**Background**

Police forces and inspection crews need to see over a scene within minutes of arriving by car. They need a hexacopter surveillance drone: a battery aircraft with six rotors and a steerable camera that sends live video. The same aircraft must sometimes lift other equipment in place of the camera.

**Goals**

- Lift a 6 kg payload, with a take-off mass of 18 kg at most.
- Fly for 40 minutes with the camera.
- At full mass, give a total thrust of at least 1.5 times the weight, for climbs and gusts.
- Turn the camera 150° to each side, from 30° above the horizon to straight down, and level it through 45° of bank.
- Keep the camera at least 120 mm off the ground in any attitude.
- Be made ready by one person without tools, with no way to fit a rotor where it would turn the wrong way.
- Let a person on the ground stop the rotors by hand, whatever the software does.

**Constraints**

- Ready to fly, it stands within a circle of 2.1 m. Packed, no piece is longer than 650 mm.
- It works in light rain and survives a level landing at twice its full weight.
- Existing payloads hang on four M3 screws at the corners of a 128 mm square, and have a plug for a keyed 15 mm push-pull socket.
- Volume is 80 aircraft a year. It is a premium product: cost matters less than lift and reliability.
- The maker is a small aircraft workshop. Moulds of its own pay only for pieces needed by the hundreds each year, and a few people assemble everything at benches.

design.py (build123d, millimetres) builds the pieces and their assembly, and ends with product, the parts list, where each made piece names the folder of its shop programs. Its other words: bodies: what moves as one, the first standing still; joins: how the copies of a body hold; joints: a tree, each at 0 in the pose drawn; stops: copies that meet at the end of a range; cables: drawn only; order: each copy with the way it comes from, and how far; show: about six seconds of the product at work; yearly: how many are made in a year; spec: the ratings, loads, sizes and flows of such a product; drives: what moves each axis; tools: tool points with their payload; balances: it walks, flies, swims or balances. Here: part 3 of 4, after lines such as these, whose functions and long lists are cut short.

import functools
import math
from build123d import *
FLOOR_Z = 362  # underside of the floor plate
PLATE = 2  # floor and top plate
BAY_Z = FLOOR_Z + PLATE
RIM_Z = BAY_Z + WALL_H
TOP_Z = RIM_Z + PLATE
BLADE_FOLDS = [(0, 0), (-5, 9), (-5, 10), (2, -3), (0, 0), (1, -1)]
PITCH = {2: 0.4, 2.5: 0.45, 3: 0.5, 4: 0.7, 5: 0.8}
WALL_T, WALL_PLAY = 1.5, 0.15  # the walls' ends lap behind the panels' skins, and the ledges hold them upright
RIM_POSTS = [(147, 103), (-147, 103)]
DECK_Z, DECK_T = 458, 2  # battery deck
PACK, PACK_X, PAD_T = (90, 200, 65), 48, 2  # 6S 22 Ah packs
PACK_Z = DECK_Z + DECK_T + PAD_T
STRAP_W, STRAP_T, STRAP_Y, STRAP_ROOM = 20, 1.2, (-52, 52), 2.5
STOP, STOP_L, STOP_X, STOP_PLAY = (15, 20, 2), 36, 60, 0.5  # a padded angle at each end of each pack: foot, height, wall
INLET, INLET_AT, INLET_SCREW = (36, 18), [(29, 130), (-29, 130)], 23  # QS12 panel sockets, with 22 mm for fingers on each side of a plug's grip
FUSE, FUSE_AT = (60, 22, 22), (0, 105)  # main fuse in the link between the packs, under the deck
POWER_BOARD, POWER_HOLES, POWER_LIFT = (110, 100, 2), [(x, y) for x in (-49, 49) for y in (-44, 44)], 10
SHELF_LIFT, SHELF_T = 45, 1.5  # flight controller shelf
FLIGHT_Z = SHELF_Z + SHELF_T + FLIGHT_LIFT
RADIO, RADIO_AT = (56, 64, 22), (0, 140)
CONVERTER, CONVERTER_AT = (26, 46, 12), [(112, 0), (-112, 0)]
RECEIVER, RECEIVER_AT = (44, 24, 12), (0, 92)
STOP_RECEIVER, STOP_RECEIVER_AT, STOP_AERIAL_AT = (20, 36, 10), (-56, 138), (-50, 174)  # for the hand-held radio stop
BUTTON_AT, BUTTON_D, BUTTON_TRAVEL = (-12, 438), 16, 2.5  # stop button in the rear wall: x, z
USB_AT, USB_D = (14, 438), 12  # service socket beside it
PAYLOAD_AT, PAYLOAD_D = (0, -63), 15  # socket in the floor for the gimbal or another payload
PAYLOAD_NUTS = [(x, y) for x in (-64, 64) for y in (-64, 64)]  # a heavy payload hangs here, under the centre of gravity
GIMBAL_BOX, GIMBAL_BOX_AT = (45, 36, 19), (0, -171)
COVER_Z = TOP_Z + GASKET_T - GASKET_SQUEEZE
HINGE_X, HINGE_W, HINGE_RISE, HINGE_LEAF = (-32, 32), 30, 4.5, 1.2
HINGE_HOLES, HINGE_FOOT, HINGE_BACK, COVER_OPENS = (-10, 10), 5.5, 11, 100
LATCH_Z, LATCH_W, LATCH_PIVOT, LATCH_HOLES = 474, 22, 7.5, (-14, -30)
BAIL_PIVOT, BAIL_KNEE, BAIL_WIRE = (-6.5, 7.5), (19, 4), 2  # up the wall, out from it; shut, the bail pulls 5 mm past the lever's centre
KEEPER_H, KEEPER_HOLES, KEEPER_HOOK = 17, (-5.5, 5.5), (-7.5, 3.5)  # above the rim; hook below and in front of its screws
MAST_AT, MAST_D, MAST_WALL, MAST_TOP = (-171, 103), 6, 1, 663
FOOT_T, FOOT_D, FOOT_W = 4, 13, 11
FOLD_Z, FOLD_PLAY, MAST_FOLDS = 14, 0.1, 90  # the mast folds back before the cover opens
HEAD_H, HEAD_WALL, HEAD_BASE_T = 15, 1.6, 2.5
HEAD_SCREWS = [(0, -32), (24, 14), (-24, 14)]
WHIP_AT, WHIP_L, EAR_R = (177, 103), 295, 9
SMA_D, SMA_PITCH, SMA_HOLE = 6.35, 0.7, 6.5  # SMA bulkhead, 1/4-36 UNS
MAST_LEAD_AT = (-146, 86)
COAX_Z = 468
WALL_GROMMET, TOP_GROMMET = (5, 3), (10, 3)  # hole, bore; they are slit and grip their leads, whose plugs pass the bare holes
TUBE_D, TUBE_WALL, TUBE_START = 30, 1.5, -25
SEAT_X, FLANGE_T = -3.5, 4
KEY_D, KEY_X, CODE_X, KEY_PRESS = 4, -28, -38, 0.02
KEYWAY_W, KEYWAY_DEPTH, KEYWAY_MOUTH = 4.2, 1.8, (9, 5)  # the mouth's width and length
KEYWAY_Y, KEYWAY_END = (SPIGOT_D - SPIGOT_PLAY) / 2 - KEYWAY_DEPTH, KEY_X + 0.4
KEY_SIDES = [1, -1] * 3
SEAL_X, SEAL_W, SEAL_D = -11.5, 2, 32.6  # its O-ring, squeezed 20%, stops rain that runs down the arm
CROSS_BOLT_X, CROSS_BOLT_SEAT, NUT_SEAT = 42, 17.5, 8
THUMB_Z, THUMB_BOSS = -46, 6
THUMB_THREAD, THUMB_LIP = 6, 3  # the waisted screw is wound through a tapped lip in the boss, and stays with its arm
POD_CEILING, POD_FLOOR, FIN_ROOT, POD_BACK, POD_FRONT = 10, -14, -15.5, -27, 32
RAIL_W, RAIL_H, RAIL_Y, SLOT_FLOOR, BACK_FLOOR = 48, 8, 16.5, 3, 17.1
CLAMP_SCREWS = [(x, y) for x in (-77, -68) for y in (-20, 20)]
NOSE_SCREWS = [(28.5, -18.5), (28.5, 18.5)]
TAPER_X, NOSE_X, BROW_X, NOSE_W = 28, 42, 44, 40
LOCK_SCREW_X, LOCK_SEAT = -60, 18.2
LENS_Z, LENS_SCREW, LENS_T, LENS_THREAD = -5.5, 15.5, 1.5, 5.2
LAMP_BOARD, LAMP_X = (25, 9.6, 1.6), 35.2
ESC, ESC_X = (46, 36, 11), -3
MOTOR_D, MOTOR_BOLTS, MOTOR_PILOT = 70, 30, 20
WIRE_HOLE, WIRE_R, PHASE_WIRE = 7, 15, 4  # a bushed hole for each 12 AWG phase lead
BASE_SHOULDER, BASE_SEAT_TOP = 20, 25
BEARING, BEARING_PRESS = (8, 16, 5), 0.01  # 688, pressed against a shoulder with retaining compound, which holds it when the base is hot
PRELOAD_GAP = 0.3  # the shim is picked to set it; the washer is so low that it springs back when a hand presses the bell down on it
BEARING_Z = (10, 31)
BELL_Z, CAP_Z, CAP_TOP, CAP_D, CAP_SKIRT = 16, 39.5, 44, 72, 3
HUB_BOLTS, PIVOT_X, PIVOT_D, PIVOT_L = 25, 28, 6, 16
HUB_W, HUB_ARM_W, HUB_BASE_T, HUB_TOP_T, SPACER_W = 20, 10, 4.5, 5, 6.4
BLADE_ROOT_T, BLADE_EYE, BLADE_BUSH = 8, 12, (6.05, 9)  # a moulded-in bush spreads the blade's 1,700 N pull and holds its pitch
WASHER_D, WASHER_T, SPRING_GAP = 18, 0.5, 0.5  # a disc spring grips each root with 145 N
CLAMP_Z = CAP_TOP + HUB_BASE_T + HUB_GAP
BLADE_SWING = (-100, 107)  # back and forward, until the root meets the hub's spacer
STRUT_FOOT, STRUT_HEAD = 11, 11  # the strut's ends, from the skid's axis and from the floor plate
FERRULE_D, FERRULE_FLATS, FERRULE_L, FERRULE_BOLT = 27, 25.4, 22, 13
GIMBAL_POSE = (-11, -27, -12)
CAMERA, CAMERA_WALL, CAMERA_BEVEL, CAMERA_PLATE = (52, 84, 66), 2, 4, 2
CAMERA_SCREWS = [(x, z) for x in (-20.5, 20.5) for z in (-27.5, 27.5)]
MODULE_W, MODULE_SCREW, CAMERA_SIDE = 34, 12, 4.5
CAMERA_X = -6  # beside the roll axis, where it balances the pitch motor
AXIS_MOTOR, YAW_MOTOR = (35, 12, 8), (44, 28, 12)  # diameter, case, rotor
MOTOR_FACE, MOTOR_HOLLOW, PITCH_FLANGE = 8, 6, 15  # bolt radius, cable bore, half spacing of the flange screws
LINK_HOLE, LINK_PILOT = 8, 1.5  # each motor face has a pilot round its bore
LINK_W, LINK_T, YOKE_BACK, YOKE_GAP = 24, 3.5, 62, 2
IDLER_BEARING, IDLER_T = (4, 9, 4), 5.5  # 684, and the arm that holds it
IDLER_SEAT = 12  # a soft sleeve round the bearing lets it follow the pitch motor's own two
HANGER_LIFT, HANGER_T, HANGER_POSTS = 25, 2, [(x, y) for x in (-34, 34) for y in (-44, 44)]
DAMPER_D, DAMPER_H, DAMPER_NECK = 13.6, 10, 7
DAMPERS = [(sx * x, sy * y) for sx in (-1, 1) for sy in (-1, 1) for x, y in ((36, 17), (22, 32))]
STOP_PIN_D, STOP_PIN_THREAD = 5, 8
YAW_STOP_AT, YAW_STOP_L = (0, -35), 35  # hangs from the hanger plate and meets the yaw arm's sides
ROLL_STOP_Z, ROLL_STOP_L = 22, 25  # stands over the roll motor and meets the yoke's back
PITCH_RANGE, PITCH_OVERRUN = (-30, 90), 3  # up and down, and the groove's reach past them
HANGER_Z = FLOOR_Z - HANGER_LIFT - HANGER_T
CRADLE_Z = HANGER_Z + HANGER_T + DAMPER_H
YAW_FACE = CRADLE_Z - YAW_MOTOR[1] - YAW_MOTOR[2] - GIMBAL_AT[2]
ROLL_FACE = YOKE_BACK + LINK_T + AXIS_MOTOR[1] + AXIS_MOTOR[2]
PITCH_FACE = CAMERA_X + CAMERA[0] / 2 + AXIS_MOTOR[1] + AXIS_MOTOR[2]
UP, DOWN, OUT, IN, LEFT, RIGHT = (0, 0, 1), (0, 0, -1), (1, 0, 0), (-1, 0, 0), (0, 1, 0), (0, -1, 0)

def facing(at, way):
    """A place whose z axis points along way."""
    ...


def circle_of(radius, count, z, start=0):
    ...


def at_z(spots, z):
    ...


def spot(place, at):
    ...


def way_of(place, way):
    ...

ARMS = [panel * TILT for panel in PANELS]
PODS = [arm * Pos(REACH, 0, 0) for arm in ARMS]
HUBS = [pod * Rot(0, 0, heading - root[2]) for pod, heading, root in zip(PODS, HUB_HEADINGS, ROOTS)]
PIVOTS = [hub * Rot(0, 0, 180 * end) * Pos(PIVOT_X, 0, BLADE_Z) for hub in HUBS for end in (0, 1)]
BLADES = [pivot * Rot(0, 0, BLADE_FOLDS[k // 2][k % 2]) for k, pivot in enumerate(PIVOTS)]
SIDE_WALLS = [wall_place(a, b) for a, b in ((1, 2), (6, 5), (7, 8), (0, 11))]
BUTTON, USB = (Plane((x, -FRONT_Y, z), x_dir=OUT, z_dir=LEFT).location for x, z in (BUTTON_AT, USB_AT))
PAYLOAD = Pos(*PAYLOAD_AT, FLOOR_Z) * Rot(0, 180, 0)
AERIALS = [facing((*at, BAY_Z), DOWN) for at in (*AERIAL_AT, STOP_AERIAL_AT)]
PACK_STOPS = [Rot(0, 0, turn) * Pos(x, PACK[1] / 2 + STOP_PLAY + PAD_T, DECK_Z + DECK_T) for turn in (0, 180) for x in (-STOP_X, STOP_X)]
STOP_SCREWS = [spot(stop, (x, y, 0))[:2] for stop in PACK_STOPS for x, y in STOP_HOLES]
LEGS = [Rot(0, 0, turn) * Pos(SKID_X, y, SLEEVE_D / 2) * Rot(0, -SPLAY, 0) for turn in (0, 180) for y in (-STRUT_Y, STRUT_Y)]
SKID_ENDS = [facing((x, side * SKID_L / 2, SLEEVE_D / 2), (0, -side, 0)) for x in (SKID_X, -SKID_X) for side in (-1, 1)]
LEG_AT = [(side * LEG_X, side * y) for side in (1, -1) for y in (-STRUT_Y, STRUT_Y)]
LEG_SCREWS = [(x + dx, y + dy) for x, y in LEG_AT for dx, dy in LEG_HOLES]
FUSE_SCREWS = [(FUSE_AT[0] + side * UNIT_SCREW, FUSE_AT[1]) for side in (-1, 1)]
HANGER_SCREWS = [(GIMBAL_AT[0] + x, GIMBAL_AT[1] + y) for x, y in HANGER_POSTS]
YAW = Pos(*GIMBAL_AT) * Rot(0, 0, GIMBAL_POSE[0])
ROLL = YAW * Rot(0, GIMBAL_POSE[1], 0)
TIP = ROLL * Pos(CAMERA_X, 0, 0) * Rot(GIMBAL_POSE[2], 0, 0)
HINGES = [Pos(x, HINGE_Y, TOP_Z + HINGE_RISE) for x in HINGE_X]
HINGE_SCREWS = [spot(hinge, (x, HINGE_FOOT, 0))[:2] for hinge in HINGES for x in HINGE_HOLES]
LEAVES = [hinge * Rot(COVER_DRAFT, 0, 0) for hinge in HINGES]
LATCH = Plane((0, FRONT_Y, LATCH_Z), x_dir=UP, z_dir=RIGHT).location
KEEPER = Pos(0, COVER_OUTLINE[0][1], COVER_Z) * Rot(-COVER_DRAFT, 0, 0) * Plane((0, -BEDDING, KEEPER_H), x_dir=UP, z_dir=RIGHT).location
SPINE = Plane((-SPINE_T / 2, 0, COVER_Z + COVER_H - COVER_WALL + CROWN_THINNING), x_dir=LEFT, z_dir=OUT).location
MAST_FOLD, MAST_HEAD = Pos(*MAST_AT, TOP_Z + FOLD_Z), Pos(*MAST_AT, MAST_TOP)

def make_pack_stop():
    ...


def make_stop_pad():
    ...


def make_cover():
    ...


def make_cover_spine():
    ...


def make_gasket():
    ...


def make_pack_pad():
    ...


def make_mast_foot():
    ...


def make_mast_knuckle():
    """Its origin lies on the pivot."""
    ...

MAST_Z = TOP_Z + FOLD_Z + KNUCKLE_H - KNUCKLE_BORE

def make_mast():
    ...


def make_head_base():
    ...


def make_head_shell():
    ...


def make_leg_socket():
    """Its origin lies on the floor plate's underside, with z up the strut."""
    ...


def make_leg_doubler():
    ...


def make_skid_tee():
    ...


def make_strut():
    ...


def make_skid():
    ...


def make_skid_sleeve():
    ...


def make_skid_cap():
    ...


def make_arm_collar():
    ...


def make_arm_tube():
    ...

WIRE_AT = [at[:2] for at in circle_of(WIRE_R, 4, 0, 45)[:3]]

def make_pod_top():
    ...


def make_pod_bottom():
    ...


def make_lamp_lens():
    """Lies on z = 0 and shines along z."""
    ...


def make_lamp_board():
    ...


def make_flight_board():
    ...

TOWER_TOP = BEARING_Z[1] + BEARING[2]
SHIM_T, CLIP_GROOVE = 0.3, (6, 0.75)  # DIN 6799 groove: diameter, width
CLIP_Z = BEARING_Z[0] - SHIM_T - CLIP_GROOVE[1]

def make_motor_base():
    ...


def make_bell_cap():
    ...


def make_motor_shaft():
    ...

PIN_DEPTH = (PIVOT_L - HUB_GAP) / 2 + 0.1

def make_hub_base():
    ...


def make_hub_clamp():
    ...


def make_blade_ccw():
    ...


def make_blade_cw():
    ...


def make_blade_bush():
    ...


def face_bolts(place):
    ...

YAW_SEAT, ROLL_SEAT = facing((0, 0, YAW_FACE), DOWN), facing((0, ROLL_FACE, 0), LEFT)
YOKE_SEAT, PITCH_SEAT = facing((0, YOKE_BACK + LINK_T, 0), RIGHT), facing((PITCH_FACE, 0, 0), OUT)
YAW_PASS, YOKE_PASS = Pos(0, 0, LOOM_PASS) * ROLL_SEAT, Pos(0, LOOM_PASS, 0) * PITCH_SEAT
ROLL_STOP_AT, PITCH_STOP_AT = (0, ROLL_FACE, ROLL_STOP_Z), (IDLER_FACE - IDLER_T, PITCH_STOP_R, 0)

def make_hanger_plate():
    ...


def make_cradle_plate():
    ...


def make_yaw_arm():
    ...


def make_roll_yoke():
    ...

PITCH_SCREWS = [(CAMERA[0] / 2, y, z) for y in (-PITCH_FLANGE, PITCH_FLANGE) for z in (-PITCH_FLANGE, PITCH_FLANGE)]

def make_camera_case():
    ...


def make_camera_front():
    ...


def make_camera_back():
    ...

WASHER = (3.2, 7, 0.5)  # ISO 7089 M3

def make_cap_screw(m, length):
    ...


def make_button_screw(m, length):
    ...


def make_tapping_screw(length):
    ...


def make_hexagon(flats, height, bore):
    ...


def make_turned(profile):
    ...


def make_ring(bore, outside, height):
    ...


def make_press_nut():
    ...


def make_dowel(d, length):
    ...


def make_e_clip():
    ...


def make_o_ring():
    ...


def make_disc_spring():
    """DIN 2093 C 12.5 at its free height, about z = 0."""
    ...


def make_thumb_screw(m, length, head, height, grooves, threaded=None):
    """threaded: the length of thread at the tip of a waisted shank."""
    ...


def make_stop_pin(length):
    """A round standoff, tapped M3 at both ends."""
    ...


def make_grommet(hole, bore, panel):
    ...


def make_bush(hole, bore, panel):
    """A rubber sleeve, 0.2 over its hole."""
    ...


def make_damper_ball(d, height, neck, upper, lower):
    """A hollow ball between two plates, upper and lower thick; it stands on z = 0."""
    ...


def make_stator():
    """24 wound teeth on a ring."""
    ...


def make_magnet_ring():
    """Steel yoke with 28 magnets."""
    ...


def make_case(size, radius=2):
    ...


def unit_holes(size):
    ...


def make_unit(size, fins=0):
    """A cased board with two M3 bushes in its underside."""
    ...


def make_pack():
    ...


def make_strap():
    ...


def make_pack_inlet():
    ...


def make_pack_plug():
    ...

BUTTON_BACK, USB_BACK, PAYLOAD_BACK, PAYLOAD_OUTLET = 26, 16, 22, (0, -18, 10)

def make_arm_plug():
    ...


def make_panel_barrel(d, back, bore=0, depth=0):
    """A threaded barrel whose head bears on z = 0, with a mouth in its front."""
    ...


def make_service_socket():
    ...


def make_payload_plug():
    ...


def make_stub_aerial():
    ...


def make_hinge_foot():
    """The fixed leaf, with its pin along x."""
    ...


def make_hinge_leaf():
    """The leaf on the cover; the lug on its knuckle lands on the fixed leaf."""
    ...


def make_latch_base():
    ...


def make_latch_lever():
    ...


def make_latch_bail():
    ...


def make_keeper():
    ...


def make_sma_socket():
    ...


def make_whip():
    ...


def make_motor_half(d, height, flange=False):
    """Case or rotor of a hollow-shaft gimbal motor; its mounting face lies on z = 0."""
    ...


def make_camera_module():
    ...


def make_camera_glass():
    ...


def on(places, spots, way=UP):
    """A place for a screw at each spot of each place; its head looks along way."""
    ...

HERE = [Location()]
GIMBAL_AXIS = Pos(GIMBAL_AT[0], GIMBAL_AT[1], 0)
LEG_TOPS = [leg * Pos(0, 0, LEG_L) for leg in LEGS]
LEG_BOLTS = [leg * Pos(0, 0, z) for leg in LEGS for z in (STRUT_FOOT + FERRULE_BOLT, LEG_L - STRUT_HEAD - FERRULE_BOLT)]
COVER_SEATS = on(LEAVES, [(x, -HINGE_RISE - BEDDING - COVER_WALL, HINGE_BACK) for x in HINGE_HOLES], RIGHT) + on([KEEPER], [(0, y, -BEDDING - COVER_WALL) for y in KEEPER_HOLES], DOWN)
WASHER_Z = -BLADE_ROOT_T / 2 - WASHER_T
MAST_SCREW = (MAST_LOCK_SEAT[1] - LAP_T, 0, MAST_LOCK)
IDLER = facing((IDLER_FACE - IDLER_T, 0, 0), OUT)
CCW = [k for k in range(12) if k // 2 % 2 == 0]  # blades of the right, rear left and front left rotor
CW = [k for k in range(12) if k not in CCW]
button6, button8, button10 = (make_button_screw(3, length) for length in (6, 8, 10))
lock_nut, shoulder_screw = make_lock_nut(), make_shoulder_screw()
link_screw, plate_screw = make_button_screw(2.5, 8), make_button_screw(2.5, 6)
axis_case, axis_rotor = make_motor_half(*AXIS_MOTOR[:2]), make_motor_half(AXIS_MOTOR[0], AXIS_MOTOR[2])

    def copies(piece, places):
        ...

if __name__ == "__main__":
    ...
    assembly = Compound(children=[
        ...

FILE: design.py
        Pos(0, 0, FLIGHT_Z) * make_flight_board(),  # Flight board-1
        Pos(*RADIO_AT, BAY_Z) * make_unit(RADIO, fins=10),  # Video radio-1
        Pos(*CONVERTER_AT[0], BAY_Z) * make_unit(CONVERTER, fins=4),  # Control converter-1
        Pos(*CONVERTER_AT[1], BAY_Z) * make_unit(CONVERTER, fins=4),  # Payload converter-1
        Pos(*RECEIVER_AT, BAY_Z) * make_unit(RECEIVER),  # Receiver-1
        Pos(*STOP_RECEIVER_AT, BAY_Z) * make_unit(STOP_RECEIVER),  # Stop receiver-1
        Pos(*GIMBAL_BOX_AT, BAY_Z) * make_unit(GIMBAL_BOX),  # Gimbal controller-1
        BUTTON * make_panel_barrel(BUTTON_D, BUTTON_BACK, BUTTON_D - 3.9, 4 + BUTTON_TRAVEL),  # Stop button body-1
        BUTTON * make_turned([(0, -2), (BUTTON_D / 2 - 2, -2), (BUTTON_D / 2 - 2, 2), (BUTTON_D / 2 - 2.3, 2.3), (0, 2.3)]),  # Stop button cap-1
        BUTTON * Pos(0, 0, -WALL_T - 3) * make_hexagon(BUTTON_D + 2, 3, BUTTON_D),  # Stop button nut-1
        USB * make_service_socket(),  # Service socket-1
        USB * Pos(0, 0, -WALL_T - 3) * make_hexagon(USB_D + 2, 3, USB_D),  # Service nut-1
        PAYLOAD * make_panel_barrel(PAYLOAD_D, PAYLOAD_BACK, PAYLOAD_D - 3, 9),  # Payload socket-1
        PAYLOAD * Pos(0, 0, -PLATE - 3) * make_hexagon(PAYLOAD_D + 2, 3, PAYLOAD_D),  # Payload nut-1
        PAYLOAD * make_payload_plug(),  # Payload plug-1
        Pos(*MAST_LEAD_AT, RIM_Z) * make_grommet(*TOP_GROMMET, PLATE),  # Top grommet-1
        SIDE_WALLS[0] * Pos(0, COAX_Z - BAY_Z, -WALL_T / 2) * make_grommet(*WALL_GROMMET, WALL_T),  # Wall grommet-1
        # packs
        *copies(make_pack_inlet(), [Pos(*at, DECK_Z) for at in INLET_AT]),  # Pack socket
        *copies(button6, on(HERE, [(x + side * INLET_SCREW, y, DECK_Z + DECK_T) for x, y in INLET_AT for side in (-1, 1)])),  # Inlet screw
        Pos(*FUSE_AT, DECK_Z) * Rot(180, 0, 0) * make_unit(FUSE),  # Main fuse-1
        *copies(button6, on(HERE, at_z(FUSE_SCREWS, DECK_Z + DECK_T))),  # Fuse screw
        *copies(make_pack_stop(), PACK_STOPS),  # Pack stop
        *copies(make_stop_pad(), [stop * Plane((0, 0, STOP[1] / 2), x_dir=OUT, z_dir=RIGHT).location for stop in PACK_STOPS]),  # Stop pad
        *copies(button10, on(HERE, at_z(STOP_SCREWS, DECK_Z + DECK_T + STOP[2]))),  # Stop screw
        *copies(lock_nut, on(HERE, at_z(STOP_SCREWS, DECK_Z), DOWN)),  # Stop nut
        *copies(make_pack_plug(), [Pos(*at, DECK_Z) for at in INLET_AT]),  # Pack plug
        *copies(make_pack_pad(), [Pos(x, 0, DECK_Z + DECK_T) for x in (PACK_X, -PACK_X)]),  # Pack pad
        *copies(make_pack(), [Pos(x, 0, PACK_Z) for x in (PACK_X, -PACK_X)]),  # Battery pack
        *copies(make_strap(), [Pos(x, y, PACK_Z) for x in (PACK_X, -PACK_X) for y in STRAP_Y]),  # Pack strap
        # cover
        Pos(0, 0, TOP_Z) * make_gasket(),  # Gasket-1
        Pos(0, 0, COVER_Z) * make_cover(),  # Cover-1
        SPINE * make_cover_spine(),  # Cover spine-1
        *copies(make_hinge_foot(), HINGES),  # Hinge foot
        *copies(make_hinge_leaf(), LEAVES),  # Hinge leaf
        *copies(make_press_nut(), on(HERE, at_z(HINGE_SCREWS, RIM_Z), DOWN) + on(HERE, at_z(PAYLOAD_NUTS, BAY_Z))),  # Press nut
        *copies(button6, on(HERE, at_z(HINGE_SCREWS, TOP_Z + HINGE_LEAF))),  # Hinge screw
        KEEPER * make_keeper(),  # Latch keeper-1
        *copies(button8, on(LEAVES, [(x, HINGE_LEAF - HINGE_RISE, HINGE_BACK) for x in HINGE_HOLES], LEFT) + on([KEEPER], [(0, y, 1) for y in KEEPER_HOLES])),  # Cover screw
        *copies(make_ring(*WASHER), COVER_SEATS),  # Cover washer
        *copies(lock_nut, [seat * Pos(0, 0, WASHER[2]) for seat in COVER_SEATS]),  # Cover nut
        LATCH * make_latch_base(),  # Latch base-1
        LATCH * make_latch_lever(),  # Latch lever-1
        LATCH * make_latch_bail(),  # Latch bail-1
        *copies(button8, on([LATCH], [(x, 0, -WALL_T) for x in LATCH_HOLES], DOWN)),  # Latch screw
        *copies(lock_nut, on([LATCH], [(x, 0, 1) for x in LATCH_HOLES])),  # Latch nut
        # mast and whip
        Pos(*MAST_AT, TOP_Z) * make_mast_foot(),  # Mast foot-1
        *copies(make_button_screw(3, 12), on(HERE, [(*RIM_POSTS[1], TOP_Z + FOOT_T)])),  # Foot screw
        *copies(button6, on(HERE, [(*MAST_AT, RIM_Z)], DOWN)),  # Ear screw
        Pos(*MAST_AT, MAST_Z) * make_mast(),  # Mast-1
        MAST_FOLD * make_mast_knuckle(),  # Mast knuckle-1
        MAST_FOLD * facing((0, 0, 0), IN) * shoulder_screw,  # Mast pivot-1
        MAST_FOLD * facing(MAST_SCREW, IN) * make_thumb_screw(3, 10, 12, 8, 18),  # Mast screw-1
        MAST_HEAD * make_head_base(),  # Head base-1
        MAST_HEAD * Pos(0, 0, HEAD_BASE_T) * make_case((32, 36, 9)),  # Navigation module-1
        MAST_HEAD * Pos(0, 0, HEAD_BASE_T) * make_head_shell(),  # Head shell-1
        *copies(make_tapping_screw(9.5), on([MAST_HEAD], at_z(HEAD_SCREWS, 0), DOWN)),  # Head screw
        *copies(make_sma_socket(), [Pos(*WHIP_AT, RIM_Z), *AERIALS]),  # Antenna socket
        *copies(make_hexagon(8, 2, SMA_D), [place * Pos(0, 0, PLATE) for place in (Pos(*WHIP_AT, RIM_Z), *AERIALS)]),  # Antenna nut
        Pos(*WHIP_AT, TOP_Z + 2) * make_whip(),  # Whip antenna-1
        *copies(make_stub_aerial(), [place * Pos(0, 0, PLATE + 2) for place in AERIALS]),  # Receiver aerial
        # landing gear
        *copies(make_leg_socket(), LEG_TOPS),  # Leg socket
        *copies(make_leg_doubler(), [Pos(*at, BAY_Z) for at in LEG_AT]),  # Leg doubler
        *copies(button10, on(HERE, at_z(LEG_SCREWS, BAY_Z + PLATE))),  # Leg screw
        *copies(make_strut(), [leg * Pos(0, 0, STRUT_FOOT) for leg in LEGS]),  # Strut
        *copies(make_skid_tee(), LEGS),  # Skid tee
        *copies(make_cap_screw(3, 30), on(LEG_BOLTS, [(FERRULE_FLATS / 2, 0, 0)], OUT)),  # Strut bolt
        *copies(lock_nut, on(LEG_BOLTS, [(-FERRULE_FLATS / 2, 0, 0)], IN)),  # Strut nut

        *copies(make_skid(), SKID_ENDS[::2]),  # Skid
        *copies(make_skid_sleeve(), SKID_ENDS),  # Skid sleeve
        *copies(make_skid_cap(), SKID_ENDS),  # Skid cap
        # arms
        *copies(make_arm_collar(), ARMS),  # Arm collar
        *copies(make_thumb_screw(5, 16, 20, 10, 24, THUMB_THREAD), on(ARMS, [(SEAT_X + FLANGE_T + THUMB_BOSS, 0, THUMB_Z)], OUT)),  # Thumb screw
        *copies(make_o_ring(), on(ARMS, [(SEAL_X, 0, 0)], OUT)),  # Arm seal
        *copies(make_arm_plug(), ARMS),  # Arm plug
        *[arm * facing((CODE_X, -side * (KEYWAY_Y + KEYWAY_DEPTH - 0.2), 0), (0, side, 0)) * make_dowel(KEY_D, 6) for arm, side in zip(ARMS, KEY_SIDES)],  # Code pin
        *copies(make_arm_tube(), [arm * Plane((TUBE_START, 0, 0), x_dir=LEFT, z_dir=OUT).location for arm in ARMS]),  # Arm tube
        *copies(make_cap_screw(3, 40), on(ARMS, [(CROSS_BOLT_X, CROSS_BOLT_SEAT, 0)], LEFT)),  # Collar bolt
        *copies(lock_nut, on(ARMS, [(CROSS_BOLT_X, -CROSS_BOLT_SEAT, 0)], RIGHT)),  # Collar nut
        *copies(make_pod_top(), PODS),  # Pod top
        *copies(make_pod_bottom(), PODS),  # Pod bottom
        *copies(make_cap_screw(3, 16), on(PODS, at_z(CLAMP_SCREWS, RAIL_H))),  # Clamp screw
        *copies(make_cap_screw(3, 20), on(PODS, at_z(NOSE_SCREWS, FIN_ROOT), DOWN)),  # Nose screw
        *copies(make_button_screw(3, 5), on(PODS, [(LOCK_SCREW_X, 0, LOCK_SEAT)])),  # Lock screw
        *copies(make_case(ESC, 3), [pod * Pos(ESC_X, 0, POD_FLOOR) for pod in PODS]),  # Motor controller
        *copies(make_lamp_board(), [pod * Plane((LAMP_X, 0, -LAMP_BOARD[1] / 2 - 0.3), x_dir=LEFT, z_dir=OUT).location for pod in PODS]),  # Lamp board
        *copies(make_lamp_lens(), [pod * Plane((NOSE_X, 0, LENS_Z), x_dir=LEFT, z_dir=OUT).location for pod in PODS]),  # Lamp lens
        *copies(make_cap_screw(2, 6), on(PODS, [(NOSE_X + LENS_T, side * LENS_SCREW, LENS_Z) for side in (-1, 1)], OUT)),  # Lens screw
        *copies(make_bush(WIRE_HOLE, PHASE_WIRE + 0.5, BASE_SEAT_TOP - POD_CEILING), on(PODS, at_z(WIRE_AT, POD_CEILING))),  # Motor lead bush
        # motors
        *copies(make_motor_base(), PODS),  # Motor base
        *copies(make_button_screw(4, 10), on(PODS, circle_of(MOTOR_BOLTS / 2, 4, POD_CEILING), DOWN)),  # Motor screw
        *copies(make_stator(), [pod * Pos(0, 0, BASE_SHOULDER) for pod in PODS]),  # Stator
        *copies(make_ring(11.1, *BEARING[1:]), [pod * Pos(0, 0, z) for pod in PODS for z in BEARING_Z]),  # Motor bearing outer
        *copies(make_ring(BEARING[0], 10.6, BEARING[2]), [hub * Pos(0, 0, z) for hub in HUBS for z in BEARING_Z]),  # Motor bearing inner
        *copies(make_motor_shaft(), HUBS),  # Motor shaft
        *copies(make_ring(8.1, 10.6, PRELOAD_GAP + 0.2), [hub * Pos(0, 0, TOWER_TOP - 0.1) for hub in HUBS]),  # Preload washer
        *copies(make_ring(8.05, 10.5, SHIM_T), [hub * Pos(0, 0, BEARING_Z[0] - SHIM_T) for hub in HUBS]),  # Shaft shim
        *copies(make_e_clip(), [hub * Pos(0, 0, CLIP_Z + 0.05) for hub in HUBS]),  # Shaft clip
        *copies(make_bell_cap(), HUBS),  # Bell cap
        *copies(make_magnet_ring(), HUBS),  # Magnet ring
        # propellers
        *copies(make_hub_base(), [hub * Pos(0, 0, CAP_TOP) for hub in HUBS]),  # Hub base
        *copies(make_hub_clamp(), [hub * Pos(0, 0, CLAMP_Z) for hub in HUBS]),  # Hub clamp
        *copies(make_cap_screw(3, 22), on(HUBS, circle_of(HUB_BOLTS / 2, 4, CLAMP_Z + HUB_TOP_T - 2))),  # Hub screw
        *copies(make_dowel(PIVOT_D, PIVOT_L), [pivot * Pos(0, 0, WASHER_Z - PIN_DEPTH) for pivot in PIVOTS]),  # Blade pin
        *copies(make_ring(6.4, WASHER_D, WASHER_T), [pivot * Pos(0, 0, z) for z in (WASHER_Z, BLADE_ROOT_T / 2) for pivot in PIVOTS]),  # Blade washer
        *copies(make_disc_spring(), [pivot * Pos(0, 0, SPRING_GAP / 2 - WASHER_Z) for pivot in PIVOTS]),  # Blade spring
        *copies(make_blade_bush(), BLADES),  # Blade bush
        *copies(make_blade_ccw(), [BLADES[k] for k in CCW]),  # Blade CCW
        *copies(make_blade_cw(), [BLADES[k] for k in CW]),  # Blade CW
        # gimbal
        *copies(make_hexagon(5.5, HANGER_LIFT, 3), on(HERE, at_z(HANGER_SCREWS, FLOOR_Z), DOWN)),  # Hanger standoff
        *copies(button8, on(HERE, at_z(HANGER_SCREWS, BAY_Z)) + on(HERE, at_z(HANGER_SCREWS, HANGER_Z), DOWN)),  # Hanger screw
        GIMBAL_AXIS * Pos(0, 0, HANGER_Z) * make_hanger_plate(),  # Hanger plate-1
        *copies(make_damper_ball(DAMPER_D, DAMPER_H, DAMPER_NECK, HANGER_T, HANGER_T), on([GIMBAL_AXIS], at_z(DAMPERS, HANGER_Z + HANGER_T))),  # Damper ball
        GIMBAL_AXIS * Pos(0, 0, CRADLE_Z) * make_cradle_plate(),  # Cradle plate-1
        GIMBAL_AXIS * facing((0, 0, CRADLE_Z), DOWN) * make_motor_half(*YAW_MOTOR[:2]),  # Yaw motor case-1
        *copies(plate_screw, on([GIMBAL_AXIS], face_bolts(Pos(0, 0, CRADLE_Z + HANGER_T)))),  # Cradle screw
        YAW * Pos(0, 0, YAW_FACE) * make_motor_half(YAW_MOTOR[0], YAW_MOTOR[2]),  # Yaw motor rotor-1
        YAW * make_yaw_arm(),  # Yaw arm-1
        YAW * facing((0, ROLL_FACE, 0), RIGHT) * axis_case,  # Roll motor case-1
        ROLL * facing((0, YOKE_BACK + LINK_T, 0), LEFT) * axis_rotor,  # Roll motor rotor-1
        ROLL * make_roll_yoke(),  # Roll yoke-1
        ROLL * facing((PITCH_FACE, 0, 0), IN) * axis_case,  # Pitch motor case-1
        *copies(link_screw, on([YAW * YAW_SEAT, YAW * ROLL_SEAT, ROLL * YOKE_SEAT, ROLL * PITCH_SEAT], circle_of(MOTOR_FACE, 4, LINK_T, 45))),  # Link screw
        *copies(make_bush(LINK_HOLE, MOTOR_HOLLOW, LINK_T - LINK_PILOT), on([YAW * YAW_SEAT, YAW * ROLL_SEAT, ROLL * YOKE_SEAT, ROLL * PITCH_SEAT], [(0, 0, LINK_T)], DOWN)),  # Gimbal lead bush
        *copies(make_bush(LINK_HOLE, MOTOR_HOLLOW, LINK_T), on([YAW * YAW_PASS, ROLL * YOKE_PASS], [(0, 0, LINK_T)], DOWN)),  # Loom bush
        TIP * facing((CAMERA[0] / 2, 0, 0), OUT) * make_motor_half(AXIS_MOTOR[0], AXIS_MOTOR[2], flange=True),  # Pitch motor rotor-1
        *copies(make_tapping_screw(6.5), on([TIP], [(x + 2, y, z) for x, y, z in PITCH_SCREWS], OUT)),  # Flange screw
        TIP * make_camera_case(),  # Camera case-1
        TIP * make_camera_front(),  # Camera front-1
        TIP * make_camera_back(),  # Camera back-1
        TIP * make_camera_module(),  # Camera module-1
        TIP * make_camera_glass(),  # Camera lens-1
        *copies(make_tapping_screw(9.5), [place for side in (-1, 1) for place in on([TIP], [(x, side * (CAMERA[1] / 2 + CAMERA_PLATE), z) for x, z in CAMERA_SCREWS], (0, side, 0))]),  # Camera screw
        *copies(plate_screw, on([TIP], [(0, CAMERA[1] / 2 + CAMERA_PLATE, z) for z in (-MODULE_SCREW, MODULE_SCREW)], LEFT)),  # Module screw
        TIP * Pos(-CAMERA_X - 0.5, 0, 0) * IDLER * make_dowel(IDLER_BEARING[0], 12),  # Idler pin-1
        ROLL * IDLER * make_ring(IDLER_BEARING[1] - 0.2, IDLER_SEAT + 0.2, IDLER_BEARING[2]),  # Idler sleeve-1
        ROLL * IDLER * make_ring(6, *IDLER_BEARING[1:]),  # Idler bearing outer-1
        TIP * Pos(-CAMERA_X, 0, 0) * IDLER * make_ring(IDLER_BEARING[0], 5.6, IDLER_BEARING[2]),  # Idler bearing inner-1
        GIMBAL_AXIS * facing((*YAW_STOP_AT, HANGER_Z), DOWN) * make_stop_pin(YAW_STOP_L),  # Yaw stop-1
        YAW * facing(ROLL_STOP_AT, RIGHT) * make_stop_pin(ROLL_STOP_L),  # Roll stop-1
        *copies(button8, on([GIMBAL_AXIS], [(*YAW_STOP_AT, HANGER_Z + HANGER_T)]) + on([YAW * Pos(0, LINK_T, 0)], [ROLL_STOP_AT], LEFT)),  # Gimbal stop screw
        ROLL * facing(PITCH_STOP_AT, IN) * button10,  # Pitch stop-1
    ])


# ---- Product ----
def some(name, count, group=0):
    """The names of count copies: the first so many, or the next so many for each group."""
    return [f"{name}-{group * count + k + 1}" for k in range(count)]


def each(names, k):
    return [f"{name}-{k + 1}" for name in names]


def made(material, finish, **more):
    return {"material": material, "finish": finish, **more}


def unit(name, material, finish, grams, **more):
    return {"bought": name, "material": material, "finish": finish, "grams": grams, **more}


def thread(d, start, end, male=False):
    return {"male": male, "d": d, "pitch": {**PITCH, SMA_D: SMA_PITCH}.get(d, 1), "from": list(start), "to": list(end)}


def threads(d, spots, way, depth):
    return [thread(d, at, Vector(*at) + Vector(way) * depth) for at in spots]


def panel_unit(name, d, back, grams):
    """The barrel of a part that a nut holds in a wall."""
    return unit(name, "brass", "nickel", grams, threads=[thread(d, (0, 0, 0), (0, 0, -back), True)])


def panel_nut(name, d, grams):
    return unit(name, "brass", "nickel", grams, threads=threads(d, [(0, 0, 0)], UP, 3))


CARBON = made("phenolic laminate", "#1f2022 plastic")
BLACK = made("aluminium 6061-T6", "#161618 anodised")
BLADE = made("PA6-GF30", "#55565c plastic")
BOARD = made("FR4", "green plastic")
MADE = {
    **dict.fromkeys(["Floor plate", "Top plate", "Battery deck", "Antenna wall", "Side wall", "Front wall", "Rear wall", "Rib", "Shelf", "Hanger plate", "Cradle plate",
                     "Cover spine", "Leg doubler", "Arm tube", "Strut", "Skid", "Mast"], CARBON),
    **dict.fromkeys(["Arm panel", "Root block", "Rim post", "Deck post", "Mast foot", "Mast knuckle", "Leg socket", "Skid tee", "Pod top", "Pod bottom", "Motor base", "Bell cap",
                     "Pack stop", "Yaw arm", "Roll yoke", "Camera front", "Camera back"], BLACK),
    **dict.fromkeys(["Hub base", "Hub clamp"], made("aluminium 7075-T6", "#2c2c2f anodised")),
    **dict.fromkeys(["Power board", "Flight board", "Lamp board"], BOARD),
    **dict.fromkeys(["Gasket", "Pack pad", "Stop pad"], made("foam", "black rubber")),
    **dict.fromkeys(["Head base", "Head shell"], made("PA12", "white plastic")),
    "Arm collar": made("PBT-GF30", "#202022 plastic"), "Blade CCW": BLADE, "Blade CW": BLADE,
    "Camera case": made("PA12", "#1c1c1e plastic"),
    "Cover": made("ASA", "white plastic"),
    "Lamp lens": made("PC", "#eeeadc plastic"),
    "Skid sleeve": made("foam", "#3a3a3c rubber"),
    "Skid cap": made("ABS", "#f08020 plastic"),
    "Motor shaft": made("stainless steel 303", "stainless steel"),
}
# Machine screws that have no lock nut or nylon patch go in with medium threadlocker; the lens screws with silicone, which doesn't craze the lens
STANDARD = {
    "ISO7380 M3x5": ["Lock screw"],
    "ISO7380 M3x6": ["Unit screw", "Shelf screw", "Inlet screw", "Hinge screw", "Fuse screw", "Ear screw"],
    "ISO7380 M3x8": ["Floor screw", "Top screw", "Deck screw", "Hanger screw", "Cover screw", "Latch screw", "Gimbal stop screw"], "ISO7380 M3x10": ["Leg screw", "Stop screw", "Pitch stop"],
    "ISO7380 M3x12": ["Foot screw"], "ISO7380 M4x10": ["Motor screw"], "ISO7380 M2.5x6": ["Cradle screw", "Module screw"], "ISO7380 M2.5x8": ["Link screw"],
    "ISO4762 M2x6": ["Lens screw"], "TAPPING 2.2x6.5": ["Flange screw"], "ISO4762 M3x16": ["Clamp screw"], "ISO4762 M3x20": ["Nose screw"], "ISO4762 M3x22": ["Hub screw"],
    "ISO4762 M3x30": ["Strut bolt"], "ISO4762 M3x40": ["Collar bolt"], "ISO10642 M4x12": ["Block screw"], "TAPPING 2.2x9.5": ["Head screw", "Camera screw"],
    "ISO7089 M3": ["Cover washer"], "ISO10511 M3": ["Strut nut", "Collar nut", "Cover nut", "Latch nut", "Stop nut"],
    "ISO2338 6x16": ["Blade pin"], "ISO2338 4x12": ["Idler pin"], "ISO2338 4x10": ["Key pin"], "ISO2338 4x6": ["Code pin"], "DIN6799 6": ["Shaft clip"], "ORING 32.6x1.5": ["Arm seal"],
    "BEARING 688": ["Motor bearing outer", "Motor bearing inner"], "BEARING 684": ["Idler bearing outer", "Idler bearing inner"],
}
MOTOR_KIT = "frameless brushless outrunner motor 6215, 180 KV, 24 slots, 28 poles, 44.4 V 60 A"
LATCH_UNIT = "toggle latch 70 x 22, cranked wire bail, stainless steel, 300 N"
HINGE_UNIT = "stop hinge 30, stainless steel, stops at 100 degrees"
YAW_UNIT = "brushless gimbal motor 44 x 40 with hollow shaft, two bearings and magnetic encoder, 12 V 1.2 A, 0.25 N m"
AXIS_UNIT = "brushless gimbal motor 35 x 20 with hollow shaft, two bearings and magnetic encoder, 12 V 0.8 A, 0.1 N m"
CAMERA_UNIT = "block camera 1080p with 10x zoom lens and gyro board, 12 V 3 W"
BUTTON_UNIT = "panel push button 16 mm, latching, flush, changeover contact 3 A, ring lit 3 V"
USB_UNIT = "sealed USB-C panel socket M12 x 1 with lead, 5 V 3 A"
PAYLOAD_UNIT = "keyed push-pull panel socket M15 x 1, 32 contacts 2 A"
FACE_THREADS = threads(2.5, circle_of(MOTOR_FACE, 4, 0, 45), UP, 5)
DARK, STEEL = "#18181a paint", "stainless steel"
BOUGHT = {
    "Stator": unit(MOTOR_KIT, "copper", "copper", 140),
    "Magnet ring": unit(MOTOR_KIT, "steel", "#101012 paint", 85),
    "Motor controller": unit("potted brushless motor controller 50.4 V 60 A, sensorless, with 5 V lamp output", "aluminium", DARK, 50),
    "Battery pack": unit("lithium polymer battery 6S 22.2 V 22000 mAh 25C with protection board and thermistor", "lithium polymer", "#30343c plastic", 2400),
    "Pack strap": unit("hook-and-loop battery strap 20 x 400", "fabric", "black fabric", 7, flexible=True),
    "Pack socket": unit("QS12 panel socket 250 A, 400 A for 30 s", "PA6", "black plastic", 26, threads=threads(3, [(side * INLET_SCREW, 0, 0) for side in (-1, 1)], DOWN, 4)),
    "Arm fuse": unit("surface-mount fuse 60 A 75 V, melting within 20,000 A2s", "ceramic", "white plastic", 1.5),
    "Main fuse": unit("MIDI fuse 150 A 58 V in a holder with lid and two M5 studs", "PA6", "black plastic", 40, threads=threads(3, unit_holes(FUSE), UP, 6)),
    "Pack plug": unit("QS12 anti-spark plug 250 A, 400 A for 30 s", "PA6", "black plastic", 24),
    "Arm plug": unit("keyed blind-mate plug, 2 power pins 80 A and 3 signal pins", "PA6", "black plastic", 13),
    "Arm socket": unit("keyed blind-mate floating socket, 2 power contacts 80 A and 3 signal contacts", "PA6", "black plastic", 14),
    **dict.fromkeys(["Socket screw", "Mast pivot"], unit("shoulder screw 4 x 6, M3, 12.9", "alloy steel 12.9", "blackened steel", 1.7, threads=[thread(3, (0, 0, -1.5), (0, 0, -7), True)])),
    "Stop button body": panel_unit(BUTTON_UNIT, BUTTON_D, 15, 13.7), "Stop button cap": unit(BUTTON_UNIT, STEEL, "red paint", 2.3), "Stop button nut": panel_nut(BUTTON_UNIT, BUTTON_D, 2.4),
    "Service socket": panel_unit(USB_UNIT, USB_D, 10, 6), "Service nut": panel_nut(USB_UNIT, USB_D, 1.4),
    "Payload socket": panel_unit(PAYLOAD_UNIT, PAYLOAD_D, 10, 13), "Payload nut": panel_nut(PAYLOAD_UNIT, PAYLOAD_D, 2),
    "Payload plug": unit("keyed push-pull elbow plug 15, 32 contacts 2 A", "aluminium", DARK, 14),
    "Video radio": unit("video and telemetry radio 2.4 GHz, 12 V 8 W, finned case", "aluminium", DARK, 95, threads=threads(3, unit_holes(RADIO), UP, 6)),
    "Control converter": unit("DC-DC converter 60 V to 5 V 5 A, fused", "aluminium", "#a02020 paint", 25, threads=threads(3, unit_holes(CONVERTER), UP, 6)),
    "Payload converter": unit("DC-DC converter 60 V to 12 V 5 A, fused, two filtered outputs", "aluminium", "#a02020 paint", 25, threads=threads(3, unit_holes(CONVERTER), UP, 6)),
    "Receiver": unit("radio control receiver 915 MHz with two aerial sockets and S.BUS output, 5 V 0.5 W", "ABS", "black plastic", 14, threads=threads(3, unit_holes(RECEIVER), UP, 6)),
    "Stop receiver": unit("radio stop receiver 915 MHz, -105 dBm, with aerial socket and latching relay contact, 5 V 0.3 W, paired with a guarded hand-held transmitter", "ABS", "black plastic", 10,
                          threads=threads(3, unit_holes(STOP_RECEIVER), UP, 6)),
    "Gimbal controller": unit("three-axis gimbal motor driver and video interface, 12 V 3 A", "aluminium", DARK, 40, threads=threads(3, unit_holes(GIMBAL_BOX), UP, 6)),
    "Navigation module": unit("GNSS receiver with patch antenna and compass, 5 V 0.4 W", "ceramic", "#b09070 plastic", 22),
    "Antenna socket": unit("SMA bulkhead socket 50 ohm", "brass", "gold", 4, threads=[thread(SMA_D, (0, 0, 0), (0, 0, 11), True)]),
    "Antenna nut": unit("SMA bulkhead nut 1/4-36", "brass", "gold", 0.5, threads=[thread(SMA_D, (0, 0, 0), (0, 0, 2))]),
    "Whip antenna": unit("whip antenna 2.4 GHz 9 dBi with SMA plug", "TPE", "black plastic", 32, threads=[thread(SMA_D, (0, 0, 0), (0, 0, 7))]),
    "Receiver aerial": unit("stub antenna 915 MHz with SMA plug", "TPE", "black plastic", 6, threads=[thread(SMA_D, (0, 0, 0), (0, 0, 7))]),
    "Thumb screw": unit("captive thumb screw M5 x 16, black aluminium head 20 on a waisted stainless stud with nylon locking patch", "aluminium", DARK, 6.7,
                        threads=[thread(5, (0, 0, THUMB_THREAD - 16), (0, 0, -16), True)]),
    "Mast screw": unit("thumb screw M3 x 10, black aluminium head 12 on a stainless stud with nylon locking patch", "aluminium", DARK, 1.9, threads=[thread(3, (0, 0, 0), (0, 0, -10), True)]),
    "Press nut": unit("broaching nut M3 for laminate, 5.6 x 1.5, knurled shank for a 4.2 mm hole", STEEL, STEEL, 0.3, threads=threads(3, [(0, 0, -1.5)], UP, 3)),
    "Board standoff": unit("brass board spacer M3 x 10, tapped through", "brass", "brass", 1.6, threads=threads(3, [(0, 0, 0)], UP, POWER_LIFT)),
    "Shelf standoff": unit("hexagon standoff M3 x 45, male-female, 5.5 across flats, aluminium", "aluminium", "aluminium", 3.2,
                           threads=[thread(3, (0, 0, 0), (0, 0, -6), True), *threads(3, [(0, 0, SHELF_LIFT)], DOWN, 7)]),
    "Hanger standoff": unit("hexagon standoff M3 x 25, female-female, 5.5 across flats, aluminium", "aluminium", DARK, 1.3, threads=threads(3, [(0, 0, 0)], UP, HANGER_LIFT)),
    **{name: unit(f"round standoff M3 x {length}, female-female, {STOP_PIN_D} across, aluminium", "aluminium", DARK, grams, threads=threads(3, [(0, 0, 0), (0, 0, length - STOP_PIN_THREAD)], UP, STOP_PIN_THREAD))
       for name, length, grams in (("Yaw stop", YAW_STOP_L, 1.6), ("Roll stop", ROLL_STOP_L, 1))},
    "Board damper": unit("hollow silicone damper ball 10 x 8 for 5 mm holes, 0.2 N/mm", "silicone", "blue rubber", 0.4),
    "Damper ball": unit("gimbal damper ball 13.6 x 10 for 7 mm holes", "silicone", "black rubber", 1.2),
    "Top grommet": unit("slit EPDM cable grommet 10 x 3 for a 2 mm plate", "rubber", "black rubber", 0.6),
    "Wall grommet": unit("slit EPDM cable grommet 5 x 3 for a 1.5 mm wall", "rubber", "black rubber", 0.2),
    "Motor lead bush": unit("EPDM cable bush 7 x 4.5 x 15", "rubber", "black rubber", 0.4),
    "Gimbal lead bush": unit("EPDM cable bush 8 x 6 x 2", "rubber", "black rubber", 0.1),
    "Loom bush": unit("EPDM cable bush 8 x 6 x 3.5", "rubber", "black rubber", 0.1),
    "Idler sleeve": unit("soft silicone bearing sleeve 9 x 12 x 4, 30 Shore A", "silicone", "black rubber", 0.2),
    "Blade washer": unit("PTFE-faced steel thrust washer 6.4 x 18 x 0.5", "steel", "dark grey paint", 0.7),
    "Blade bush": unit("knurled brass insert bush 6 x 9 x 8", "brass", "brass", 2.4),
    "Blade spring": unit("disc spring DIN 2093 C, 12.5 x 6.2 x 0.35, 151 N", "spring steel", "blackened steel", 0.25, flexible=True),
    "Preload washer": unit("three-wave spring washer 8.1 x 10.6, strip 0.15, free height 0.7, 30 N/mm", "spring steel", "steel", 0.05, flexible=True),
    "Shaft shim": unit("shim ring 8 x 10.5 x 0.3", "steel", "steel", 0.1),
    "Hinge foot": unit(HINGE_UNIT, STEEL, STEEL, 6), "Hinge leaf": unit(HINGE_UNIT, STEEL, STEEL, 5),
    "Latch base": unit(LATCH_UNIT, STEEL, STEEL, 6), "Latch lever": unit(LATCH_UNIT, STEEL, STEEL, 11), "Latch bail": unit(LATCH_UNIT, STEEL, STEEL, 3),
    "Latch keeper": unit("catch plate for toggle latch, 19 wide, stainless steel, 400 N", STEEL, STEEL, 2),
    "Yaw motor case": unit(YAW_UNIT, "aluminium", DARK, 55, threads=FACE_THREADS), "Yaw motor rotor": unit(YAW_UNIT, "aluminium", DARK, 30, threads=FACE_THREADS),
    "Roll motor case": unit(AXIS_UNIT, "aluminium", DARK, 28, threads=FACE_THREADS), "Roll motor rotor": unit(AXIS_UNIT, "aluminium", DARK, 18, threads=FACE_THREADS),
    "Pitch motor case": unit(AXIS_UNIT + ", flanged", "aluminium", DARK, 28, threads=FACE_THREADS), "Pitch motor rotor": unit(AXIS_UNIT + ", flanged", "aluminium", DARK, 21),
    "Camera module": unit(CAMERA_UNIT, "ABS", "black plastic", 95, threads=threads(2.5, [(0, CAMERA[1] / 2, z) for z in (-MODULE_SCREW, MODULE_SCREW)], RIGHT, 5)),
    "Camera lens": unit(CAMERA_UNIT, "glass", "#30305a plastic", 1),
}
PIECES = {**{name: {"folder": name.lower().replace(" ", "_"), **how} for name, how in MADE.items()},
          **{name: {"bought": size, **({"finish": "brass" if name in ("Top screw", "Cover screw") else STEEL} if size.startswith(("ISO7380", "ISO4762", "ISO10642", "ISO7089", "ISO10511")) else {})} for size, names in STANDARD.items() for name in names}, **BOUGHT}
SIX = range(6)
BLADE_NAMES = [f"Blade CCW-{CCW.index(k) + 1}" if k in CCW else f"Blade CW-{CW.index(k) + 1}" for k in range(12)]

BODIES = {"frame": ["Floor plate-1"]}
JOINTS, JOINS, STOPS, DRIVES = [], [], [], []
THUMB_TURNS, MAST_TURNS = 8 * 360, 4 * 360


def joint(name, kind, base, body, place, axis, at=(0, 0, 0), **more):
    BODIES[name] = body
    JOINTS.append({"name": name, "type": kind, "on": base, "moves": name, "at": spot(place, at), "axis": way_of(place, axis), **more})


for k in SIX:
    n = k + 1
    joint(f"arm {n}", "slide", "frame",
          [*each(["Arm collar", "Arm seal", "Arm plug", "Code pin", "Arm tube", "Collar bolt", "Collar nut", "Pod top", "Pod bottom", "Lock screw", "Motor controller", "Lamp board", "Lamp lens", "Motor base", "Stator"], k),
           *some("Motor lead bush", 3, k), *some("Clamp screw", 4, k), *some("Nose screw", 2, k), *some("Lens screw", 2, k), *some("Motor screw", 4, k), *some("Motor bearing outer", 2, k)],
          ARMS[k], OUT, range=[0, 55], comes_out=True, after={f"thumb screw {n}": THUMB_TURNS}, holds_by=each(["Thumb screw", "Arm collar"], k))
    joint(f"thumb screw {n}", "screw", "frame", [f"Thumb screw-{n}"], ARMS[k], OUT, (0, 0, THUMB_Z), pitch=PITCH[5], range=[0, THUMB_TURNS], comes_out=True)
    joint(f"rotor {n}", "hinge", f"arm {n}",
          [*each(["Bell cap", "Magnet ring", "Motor shaft", "Preload washer", "Shaft shim", "Shaft clip", "Hub base", "Hub clamp"], k), *some("Motor bearing inner", 2, k), *some("Hub screw", 4, k),
           *some("Blade pin", 2, k), *some("Blade washer", 2, k), *some("Blade spring", 2, k)], PODS[k], DOWN if k % 2 else UP, (0, 0, BASE_SHOULDER))
    # 180 rpm/V is 0.053 N m/A: 25 A for good and 60 A for 30 s; 5,670 rpm with the propeller
    DRIVES.append({"joint": f"rotor {n}", "by": each(["Stator", "Magnet ring"], k), "rated": 1.3, "peak": 3, "speed": 34000, "brake": False})
    for b in (2 * k, 2 * k + 1):
        joint(f"blade {b + 1}", "hinge", f"rotor {n}", [BLADE_NAMES[b], f"Blade bush-{b + 1}", f"Blade washer-{b + 13}"], PIVOTS[b], DOWN if k % 2 else UP,
              range=[end - BLADE_FOLDS[k][b % 2] * (-1 if k % 2 else 1) for end in BLADE_SWING], holds_by=[f"Blade spring-{b + 1}", f"Blade washer-{b + 13}"])
        JOINS += [[f"Motor bearing outer-{b + 1}", f"Motor base-{n}", "press"], [BLADE_NAMES[b], f"Blade bush-{b + 1}", "overmould"]]
    JOINS += [[name, f"Pod top-{n}", "press"] for name in some("Motor lead bush", 3, k)]
    JOINS += [[*each(pair, k), how] for *pair, how in (("Arm tube", "Arm collar", "glue"), ("Arm plug", "Arm collar", "glue"), ("Motor controller", "Pod bottom", "glue"), ("Code pin", "Arm collar", "glue"),
                                                       ("Key pin", "Root block", "press"), ("Stator", "Motor base", "glue"), ("Magnet ring", "Bell cap", "glue"), ("Motor shaft", "Bell cap", "press"), ("Shaft clip", "Motor shaft", "snap"))]

joint("cover", "hinge", "frame", ["Cover-1", "Cover spine-1", "Latch keeper-1", *some("Hinge leaf", 2), *some("Cover screw", 6), *some("Cover washer", 6), *some("Cover nut", 6)], HINGES[0], IN,
      range=[0, COVER_OPENS], after={"latch": 100, "bail": 150, "mast screw": MAST_TURNS, "mast": MAST_FOLDS}, holds_by="hand")
joint("latch", "hinge", "frame", ["Latch lever-1"], LATCH, LEFT, (0, 0, LATCH_PIVOT), range=[0, 110], after={"bail": 150}, holds_by="hand")
joint("bail", "hinge", "latch", ["Latch bail-1"], LATCH, RIGHT, (BAIL_PIVOT[0], 0, BAIL_PIVOT[1]), range=[0, 160], slack=True)
joint("mast", "hinge", "frame", [*each(["Mast knuckle", "Mast", "Head base", "Head shell", "Navigation module"], 0), *some("Head screw", 3)], MAST_FOLD, IN,
      range=[0, MAST_FOLDS], after={"mast screw": MAST_TURNS}, holds_by=["Mast screw-1", "Mast knuckle-1"])
joint("mast screw", "screw", "frame", ["Mast screw-1"], MAST_FOLD, IN, MAST_SCREW, pitch=PITCH[3], range=[0, 3 * MAST_TURNS], comes_out=True)  # four turns free the mast, twelve the screw
joint("stop button", "slide", "frame", ["Stop button cap-1"], BUTTON, DOWN, range=[0, BUTTON_TRAVEL], holds_by=["Stop button cap-1", "Stop button body-1"])
STOPS += [{"joint": "cover", "at": COVER_OPENS, "between": ["Hinge leaf-1", "Hinge foot-1"]}, *[{"joint": "mast", "at": end, "between": ["Mast knuckle-1", "Mast foot-1"]} for end in (0, MAST_FOLDS)]]
joint("gimbal yaw", "hinge", "frame", ["Yaw motor rotor-1", "Yaw arm-1", "Roll motor case-1", "Loom bush-1", "Roll stop-1", "Gimbal stop screw-2", *some("Gimbal lead bush", 2), *some("Link screw", 8)], YAW, UP,
      (0, 0, YAW_FACE + YAW_MOTOR[2]), range=[end - GIMBAL_POSE[0] for end in (-150, 150)])
joint("gimbal roll", "hinge", "gimbal yaw", ["Roll motor rotor-1", "Roll yoke-1", "Pitch motor case-1", "Idler sleeve-1", "Idler bearing outer-1", "Loom bush-2", "Pitch stop-1", *some("Gimbal lead bush", 2, 1), *some("Link screw", 8, 1)], ROLL, LEFT,
      (0, ROLL_FACE - AXIS_MOTOR[1], 0), range=[end - GIMBAL_POSE[1] for end in (-45, 45)])
joint("gimbal pitch", "hinge", "gimbal roll", [*each(["Pitch motor rotor", "Camera case", "Camera front", "Camera back", "Camera module", "Camera lens", "Idler pin", "Idler bearing inner"], 0),
                                               *some("Flange screw", 4), *some("Camera screw", 8), *some("Module screw", 2)], ROLL, OUT,
      (PITCH_FACE - AXIS_MOTOR[1], 0, 0), range=[end - GIMBAL_POSE[2] for end in PITCH_RANGE])
DRIVES += [{"joint": f"gimbal {axis.lower()}", "by": [f"{axis} motor case-1", f"{axis} motor rotor-1"], "rated": rated, "peak": peak, "speed": 120, "brake": False}
           for axis, rated, peak in (("Yaw", 0.15, 0.25), ("Roll", 0.06, 0.1), ("Pitch", 0.06, 0.1))]
JOINS += [["Camera lens-1", "Camera module-1", "glue"], ["Gasket-1", "Top plate-1", "glue"], ["Cover spine-1", "Cover-1", "glue"],
          ["Mast-1", "Head base-1", "glue"], ["Mast-1", "Mast knuckle-1", "glue"], ["Navigation module-1", "Head base-1", "glue"],
          ["Idler pin-1", "Camera case-1", "glue"], ["Idler bearing inner-1", "Idler pin-1", "press"], ["Idler bearing outer-1", "Idler sleeve-1", "press"], ["Idler sleeve-1", "Roll yoke-1", "press"],
          *[[name, link, "press"] for k, link in enumerate(("Yaw arm-1", "Roll yoke-1")) for name in (*some("Gimbal lead bush", 2, k), f"Loom bush-{k + 1}")],
          ["Top grommet-1", "Top plate-1", "snap"], ["Wall grommet-1", "Antenna wall-1", "snap"],
          *[[name, "Power board-1", "glue"] for name in some("Arm fuse", 6)],  # soldered
          *[[name, plate, "press"] for k, plate in enumerate(("Top plate-1", "Floor plate-1")) for name in some("Press nut", 4, k)],
          *[[name, "Floor plate-1", "glue"] for name in some("Leg doubler", 4)], *[[*each(["Stop pad", "Pack stop"], k), "glue"] for k in range(4)],
          *[[name, plate, "snap"] for name in some("Board damper", 4) for plate in ("Shelf-1", "Flight board-1")], *[[name, "Battery deck-1", "glue"] for name in some("Pack pad", 2)],
          *[[*each(["Pack plug", "Pack socket"], k), "press"] for k in range(2)], ["Payload plug-1", "Payload socket-1", "press"],  # held by their sprung contacts, and pulled by hand
          *[[f"Pack strap-{k + 1}", f"Battery pack-{k // 2 + 1}", "tie"] for k in range(4)],  # each is threaded through two slots before the deck goes in, and holds the pack to it
          *[[f"{name}-{k + 1}", f"Skid-{k // 2 + 1}", how] for k in range(4) for name, how in (("Skid tee", "glue"), ("Skid sleeve", "press"), ("Skid cap", "glue"))],
          *[[*each(["Strut", "Skid tee"], k), "glue"] for k in range(4)], *[[name, plate, "snap"] for name in some("Damper ball", 8) for plate in ("Hanger plate-1", "Cradle plate-1")]]


def put(names, way=None, travel=30, place=Location(), **more):
    names = [names] if isinstance(names, str) else names
    return {"put": names, **({"from": way_of(place, way), "travel": travel} if way else {}), **more}


def group(name, steps, way=None, travel=30, place=Location(), **more):
    return [{"group": name, "steps": steps}, put("@" + name, way, travel, place, **more)]


def panel_steps(k):
    arm = ARMS[k]
    return group(f"panel {k + 1}", [put(f"Root block-{k + 1}"), put(f"Key pin-{k + 1}", (0, KEY_SIDES[k], 0), 15, arm), put(f"Arm panel-{k + 1}", OUT, 30, arm), put(some("Block screw", 4, k), OUT, 25, arm),
                                    put(f"Arm socket-{k + 1}", IN, 20, arm), put(some("Socket screw", 2, k), IN, 20, arm)], UP, 140)


def leg_steps(k):
    leg, ends = LEGS[2 * k], SKID_ENDS[2 * k:2 * k + 2]
    tees = some("Skid tee", 2, k)
    steps = [put(f"Skid-{k + 1}"), put(tees[0], RIGHT, 140, leg), put(tees[1], LEFT, 140, leg),
             *[put(name, DOWN, travel, end) for piece, travel in (("Skid sleeve", 110), ("Skid cap", 20)) for name, end in zip(some(piece, 2, k), ends)],
             put(some("Strut", 2, k), UP, 40, leg), put(some("Strut bolt", 4, k)[::2], OUT, 40, leg), put(some("Strut nut", 4, k)[::2], IN, 10, leg)]
    return [*group(f"leg {k + 1}", steps, DOWN, 40, leg), put(some("Strut bolt", 4, k)[1::2], OUT, 40, leg), put(some("Strut nut", 4, k)[1::2], IN, 10, leg)]

def arm_steps(k):
    n, arm = k + 1, ARMS[k]

    def add_on(name, way, travel=30, count=1):
        return put(some(name, count, k), way, travel, arm)

    # Each bell is balanced as a whole, and a rotor's blades are paired by weight and moment
    bell = group(f"bell {n}", [put(f"Bell cap-{n}"), add_on("Motor shaft", UP, 45), add_on("Magnet ring", DOWN), add_on("Preload washer", DOWN, 35)], UP, 45, arm)
    motor = group(f"motor {n}", [put(f"Motor base-{n}"), *[put([f"Motor bearing {ring}-{2 * k + i}" for ring in ("outer", "inner")], way, 15, arm) for i, way in ((1, DOWN), (2, UP))],
                                 add_on("Stator", UP), *bell, add_on("Shaft shim", DOWN, 10), put(f"Shaft clip-{n}", IN, 45, HUBS[k])], UP, 20, arm)
    top = group(f"pod top {n}", [put(f"Pod top-{n}"), *motor, add_on("Motor screw", DOWN, 25, 4), add_on("Motor lead bush", DOWN, 30, 3)], UP, 30, arm)
    bottom = group(f"pod bottom {n}", [put(f"Pod bottom-{n}"), add_on("Motor controller", UP), add_on("Lamp board", UP), add_on("Lamp lens", OUT, 10), add_on("Lens screw", OUT, 10, 2)], DOWN, 30, arm)
    propeller = [add_on("Hub base", UP, 10), add_on("Blade pin", UP, 20, 2), add_on("Blade washer", UP, 20, 2),
                 *[step for b in (2 * k, 2 * k + 1) for step in group(f"blade {b + 1}", [put(f"Blade bush-{b + 1}"), put(BLADE_NAMES[b], UP, 15, arm)], UP, 30, arm)],
                 put(some("Blade washer", 2, k + 6), UP, 15, arm), add_on("Blade spring", UP, 15, 2), add_on("Hub clamp", UP, 15), add_on("Hub screw", UP, 25, 4)]
    steps = [put(f"Arm collar-{n}"), add_on("Arm seal", IN, 50), add_on("Arm tube", OUT, 90), add_on("Collar bolt", LEFT, 45), add_on("Collar nut", RIGHT, 10), add_on("Arm plug", IN, 35),
             add_on("Code pin", (0, -KEY_SIDES[k], 0), 15), *top, add_on("Lock screw", UP, 10), *bottom, add_on("Clamp screw", UP, 20, 4), add_on("Nose screw", DOWN, 30, 2), *propeller]
    return [*group(f"arm {n}", steps, OUT, 70, arm), add_on("Thumb screw", OUT, 20)]


CAMERA_STEPS = [put("Camera case-1"), *group("camera back", [put("Camera back-1"), put(["Camera module-1", "Camera lens-1"], RIGHT, 20, TIP), put(some("Module screw", 2), LEFT, 10, TIP)], LEFT, 110, TIP),
                put(some("Camera screw", 4, 1), LEFT, 12, TIP), put("Camera front-1", RIGHT, 15, TIP), put(some("Camera screw", 4), RIGHT, 12, TIP),
                put(["Pitch motor case-1", "Pitch motor rotor-1"], OUT, 15, TIP), put(some("Flange screw", 4), OUT, 25, TIP)]
YOKE_STEPS = [put("Roll yoke-1"), put("Gimbal lead bush-3", RIGHT, 10, ROLL), put(["Loom bush-2", "Gimbal lead bush-4"], OUT, 10, ROLL), put("Idler sleeve-1", IN, 10, ROLL),
              put(["Roll motor case-1", "Roll motor rotor-1"], LEFT, 20, ROLL), put(some("Link screw", 4, 2), RIGHT, 12, ROLL)]
YAW_STEPS = [put("Yaw arm-1"), put("Gimbal lead bush-1", DOWN, 10), put(["Loom bush-1", "Gimbal lead bush-2"], LEFT, 10, YAW), put(["Yaw motor case-1", "Yaw motor rotor-1"], UP, 20), put(some("Link screw", 4), DOWN, 12),
             *group("damped mount", [put("Hanger plate-1"), put("Yaw stop-1", DOWN, 10), put("Gimbal stop screw-1", UP, 12), put(some("Damper ball", 8), UP, 20), put("Cradle plate-1", UP, 20)], UP, 50),
             put(some("Cradle screw", 4), UP, 12), put("Roll stop-1", RIGHT, 10, YAW), put("Gimbal stop screw-2", LEFT, 12, YAW),
             *group("yoke", YOKE_STEPS, path=[way_of(YAW, (0, -3, 0)), (0, 0, -60)]), put(some("Link screw", 4, 1), LEFT, 12, YAW),
             *group("camera", CAMERA_STEPS, path=[way_of(ROLL, (-LINK_PILOT - 0.2, 0, 0)), way_of(ROLL, (0, -90, 0))]), put(some("Link screw", 4, 3), OUT, 12, ROLL),
             *group("idler", [put("Idler pin-1"), put(["Idler bearing outer-1", "Idler bearing inner-1"], IN, 12, ROLL)], IN, 20, ROLL), put("Pitch stop-1", IN, 15, ROLL)]
# The leads go in with the units that they join; "aside" is the bail, swung outward on its pivot
ORDER = [
    put("Floor plate-1"), put(some("Press nut", 4, 1), UP, 10), put(some("Leg doubler", 4), UP, 10), put(some("Leg socket", 4), DOWN), put(some("Leg screw", 16), UP, 15),
    put("Payload socket-1", DOWN), put("Payload nut-1", UP), put(["Antenna socket-2", "Antenna socket-3", "Antenna socket-4"], UP, 15), put(["Antenna nut-2", "Antenna nut-3", "Antenna nut-4"], DOWN, 15),
    put(some("Hanger standoff", 4), DOWN), put(some("Hanger screw", 4), UP, 15),
    put([*some("Board standoff", 4), *each(["Video radio", "Control converter", "Payload converter", "Receiver", "Stop receiver", "Gimbal controller"], 0)], UP), put(some("Unit screw", 16), DOWN, 12),
    *group("power board", [put("Power board-1"), put(some("Arm fuse", 6), UP, 10)], UP, 30), put(some("Shelf standoff", 4), UP, 15),
    *group("flight stack", [put("Shelf-1"), put(some("Board damper", 4), UP), put("Flight board-1", UP)], UP, 30),
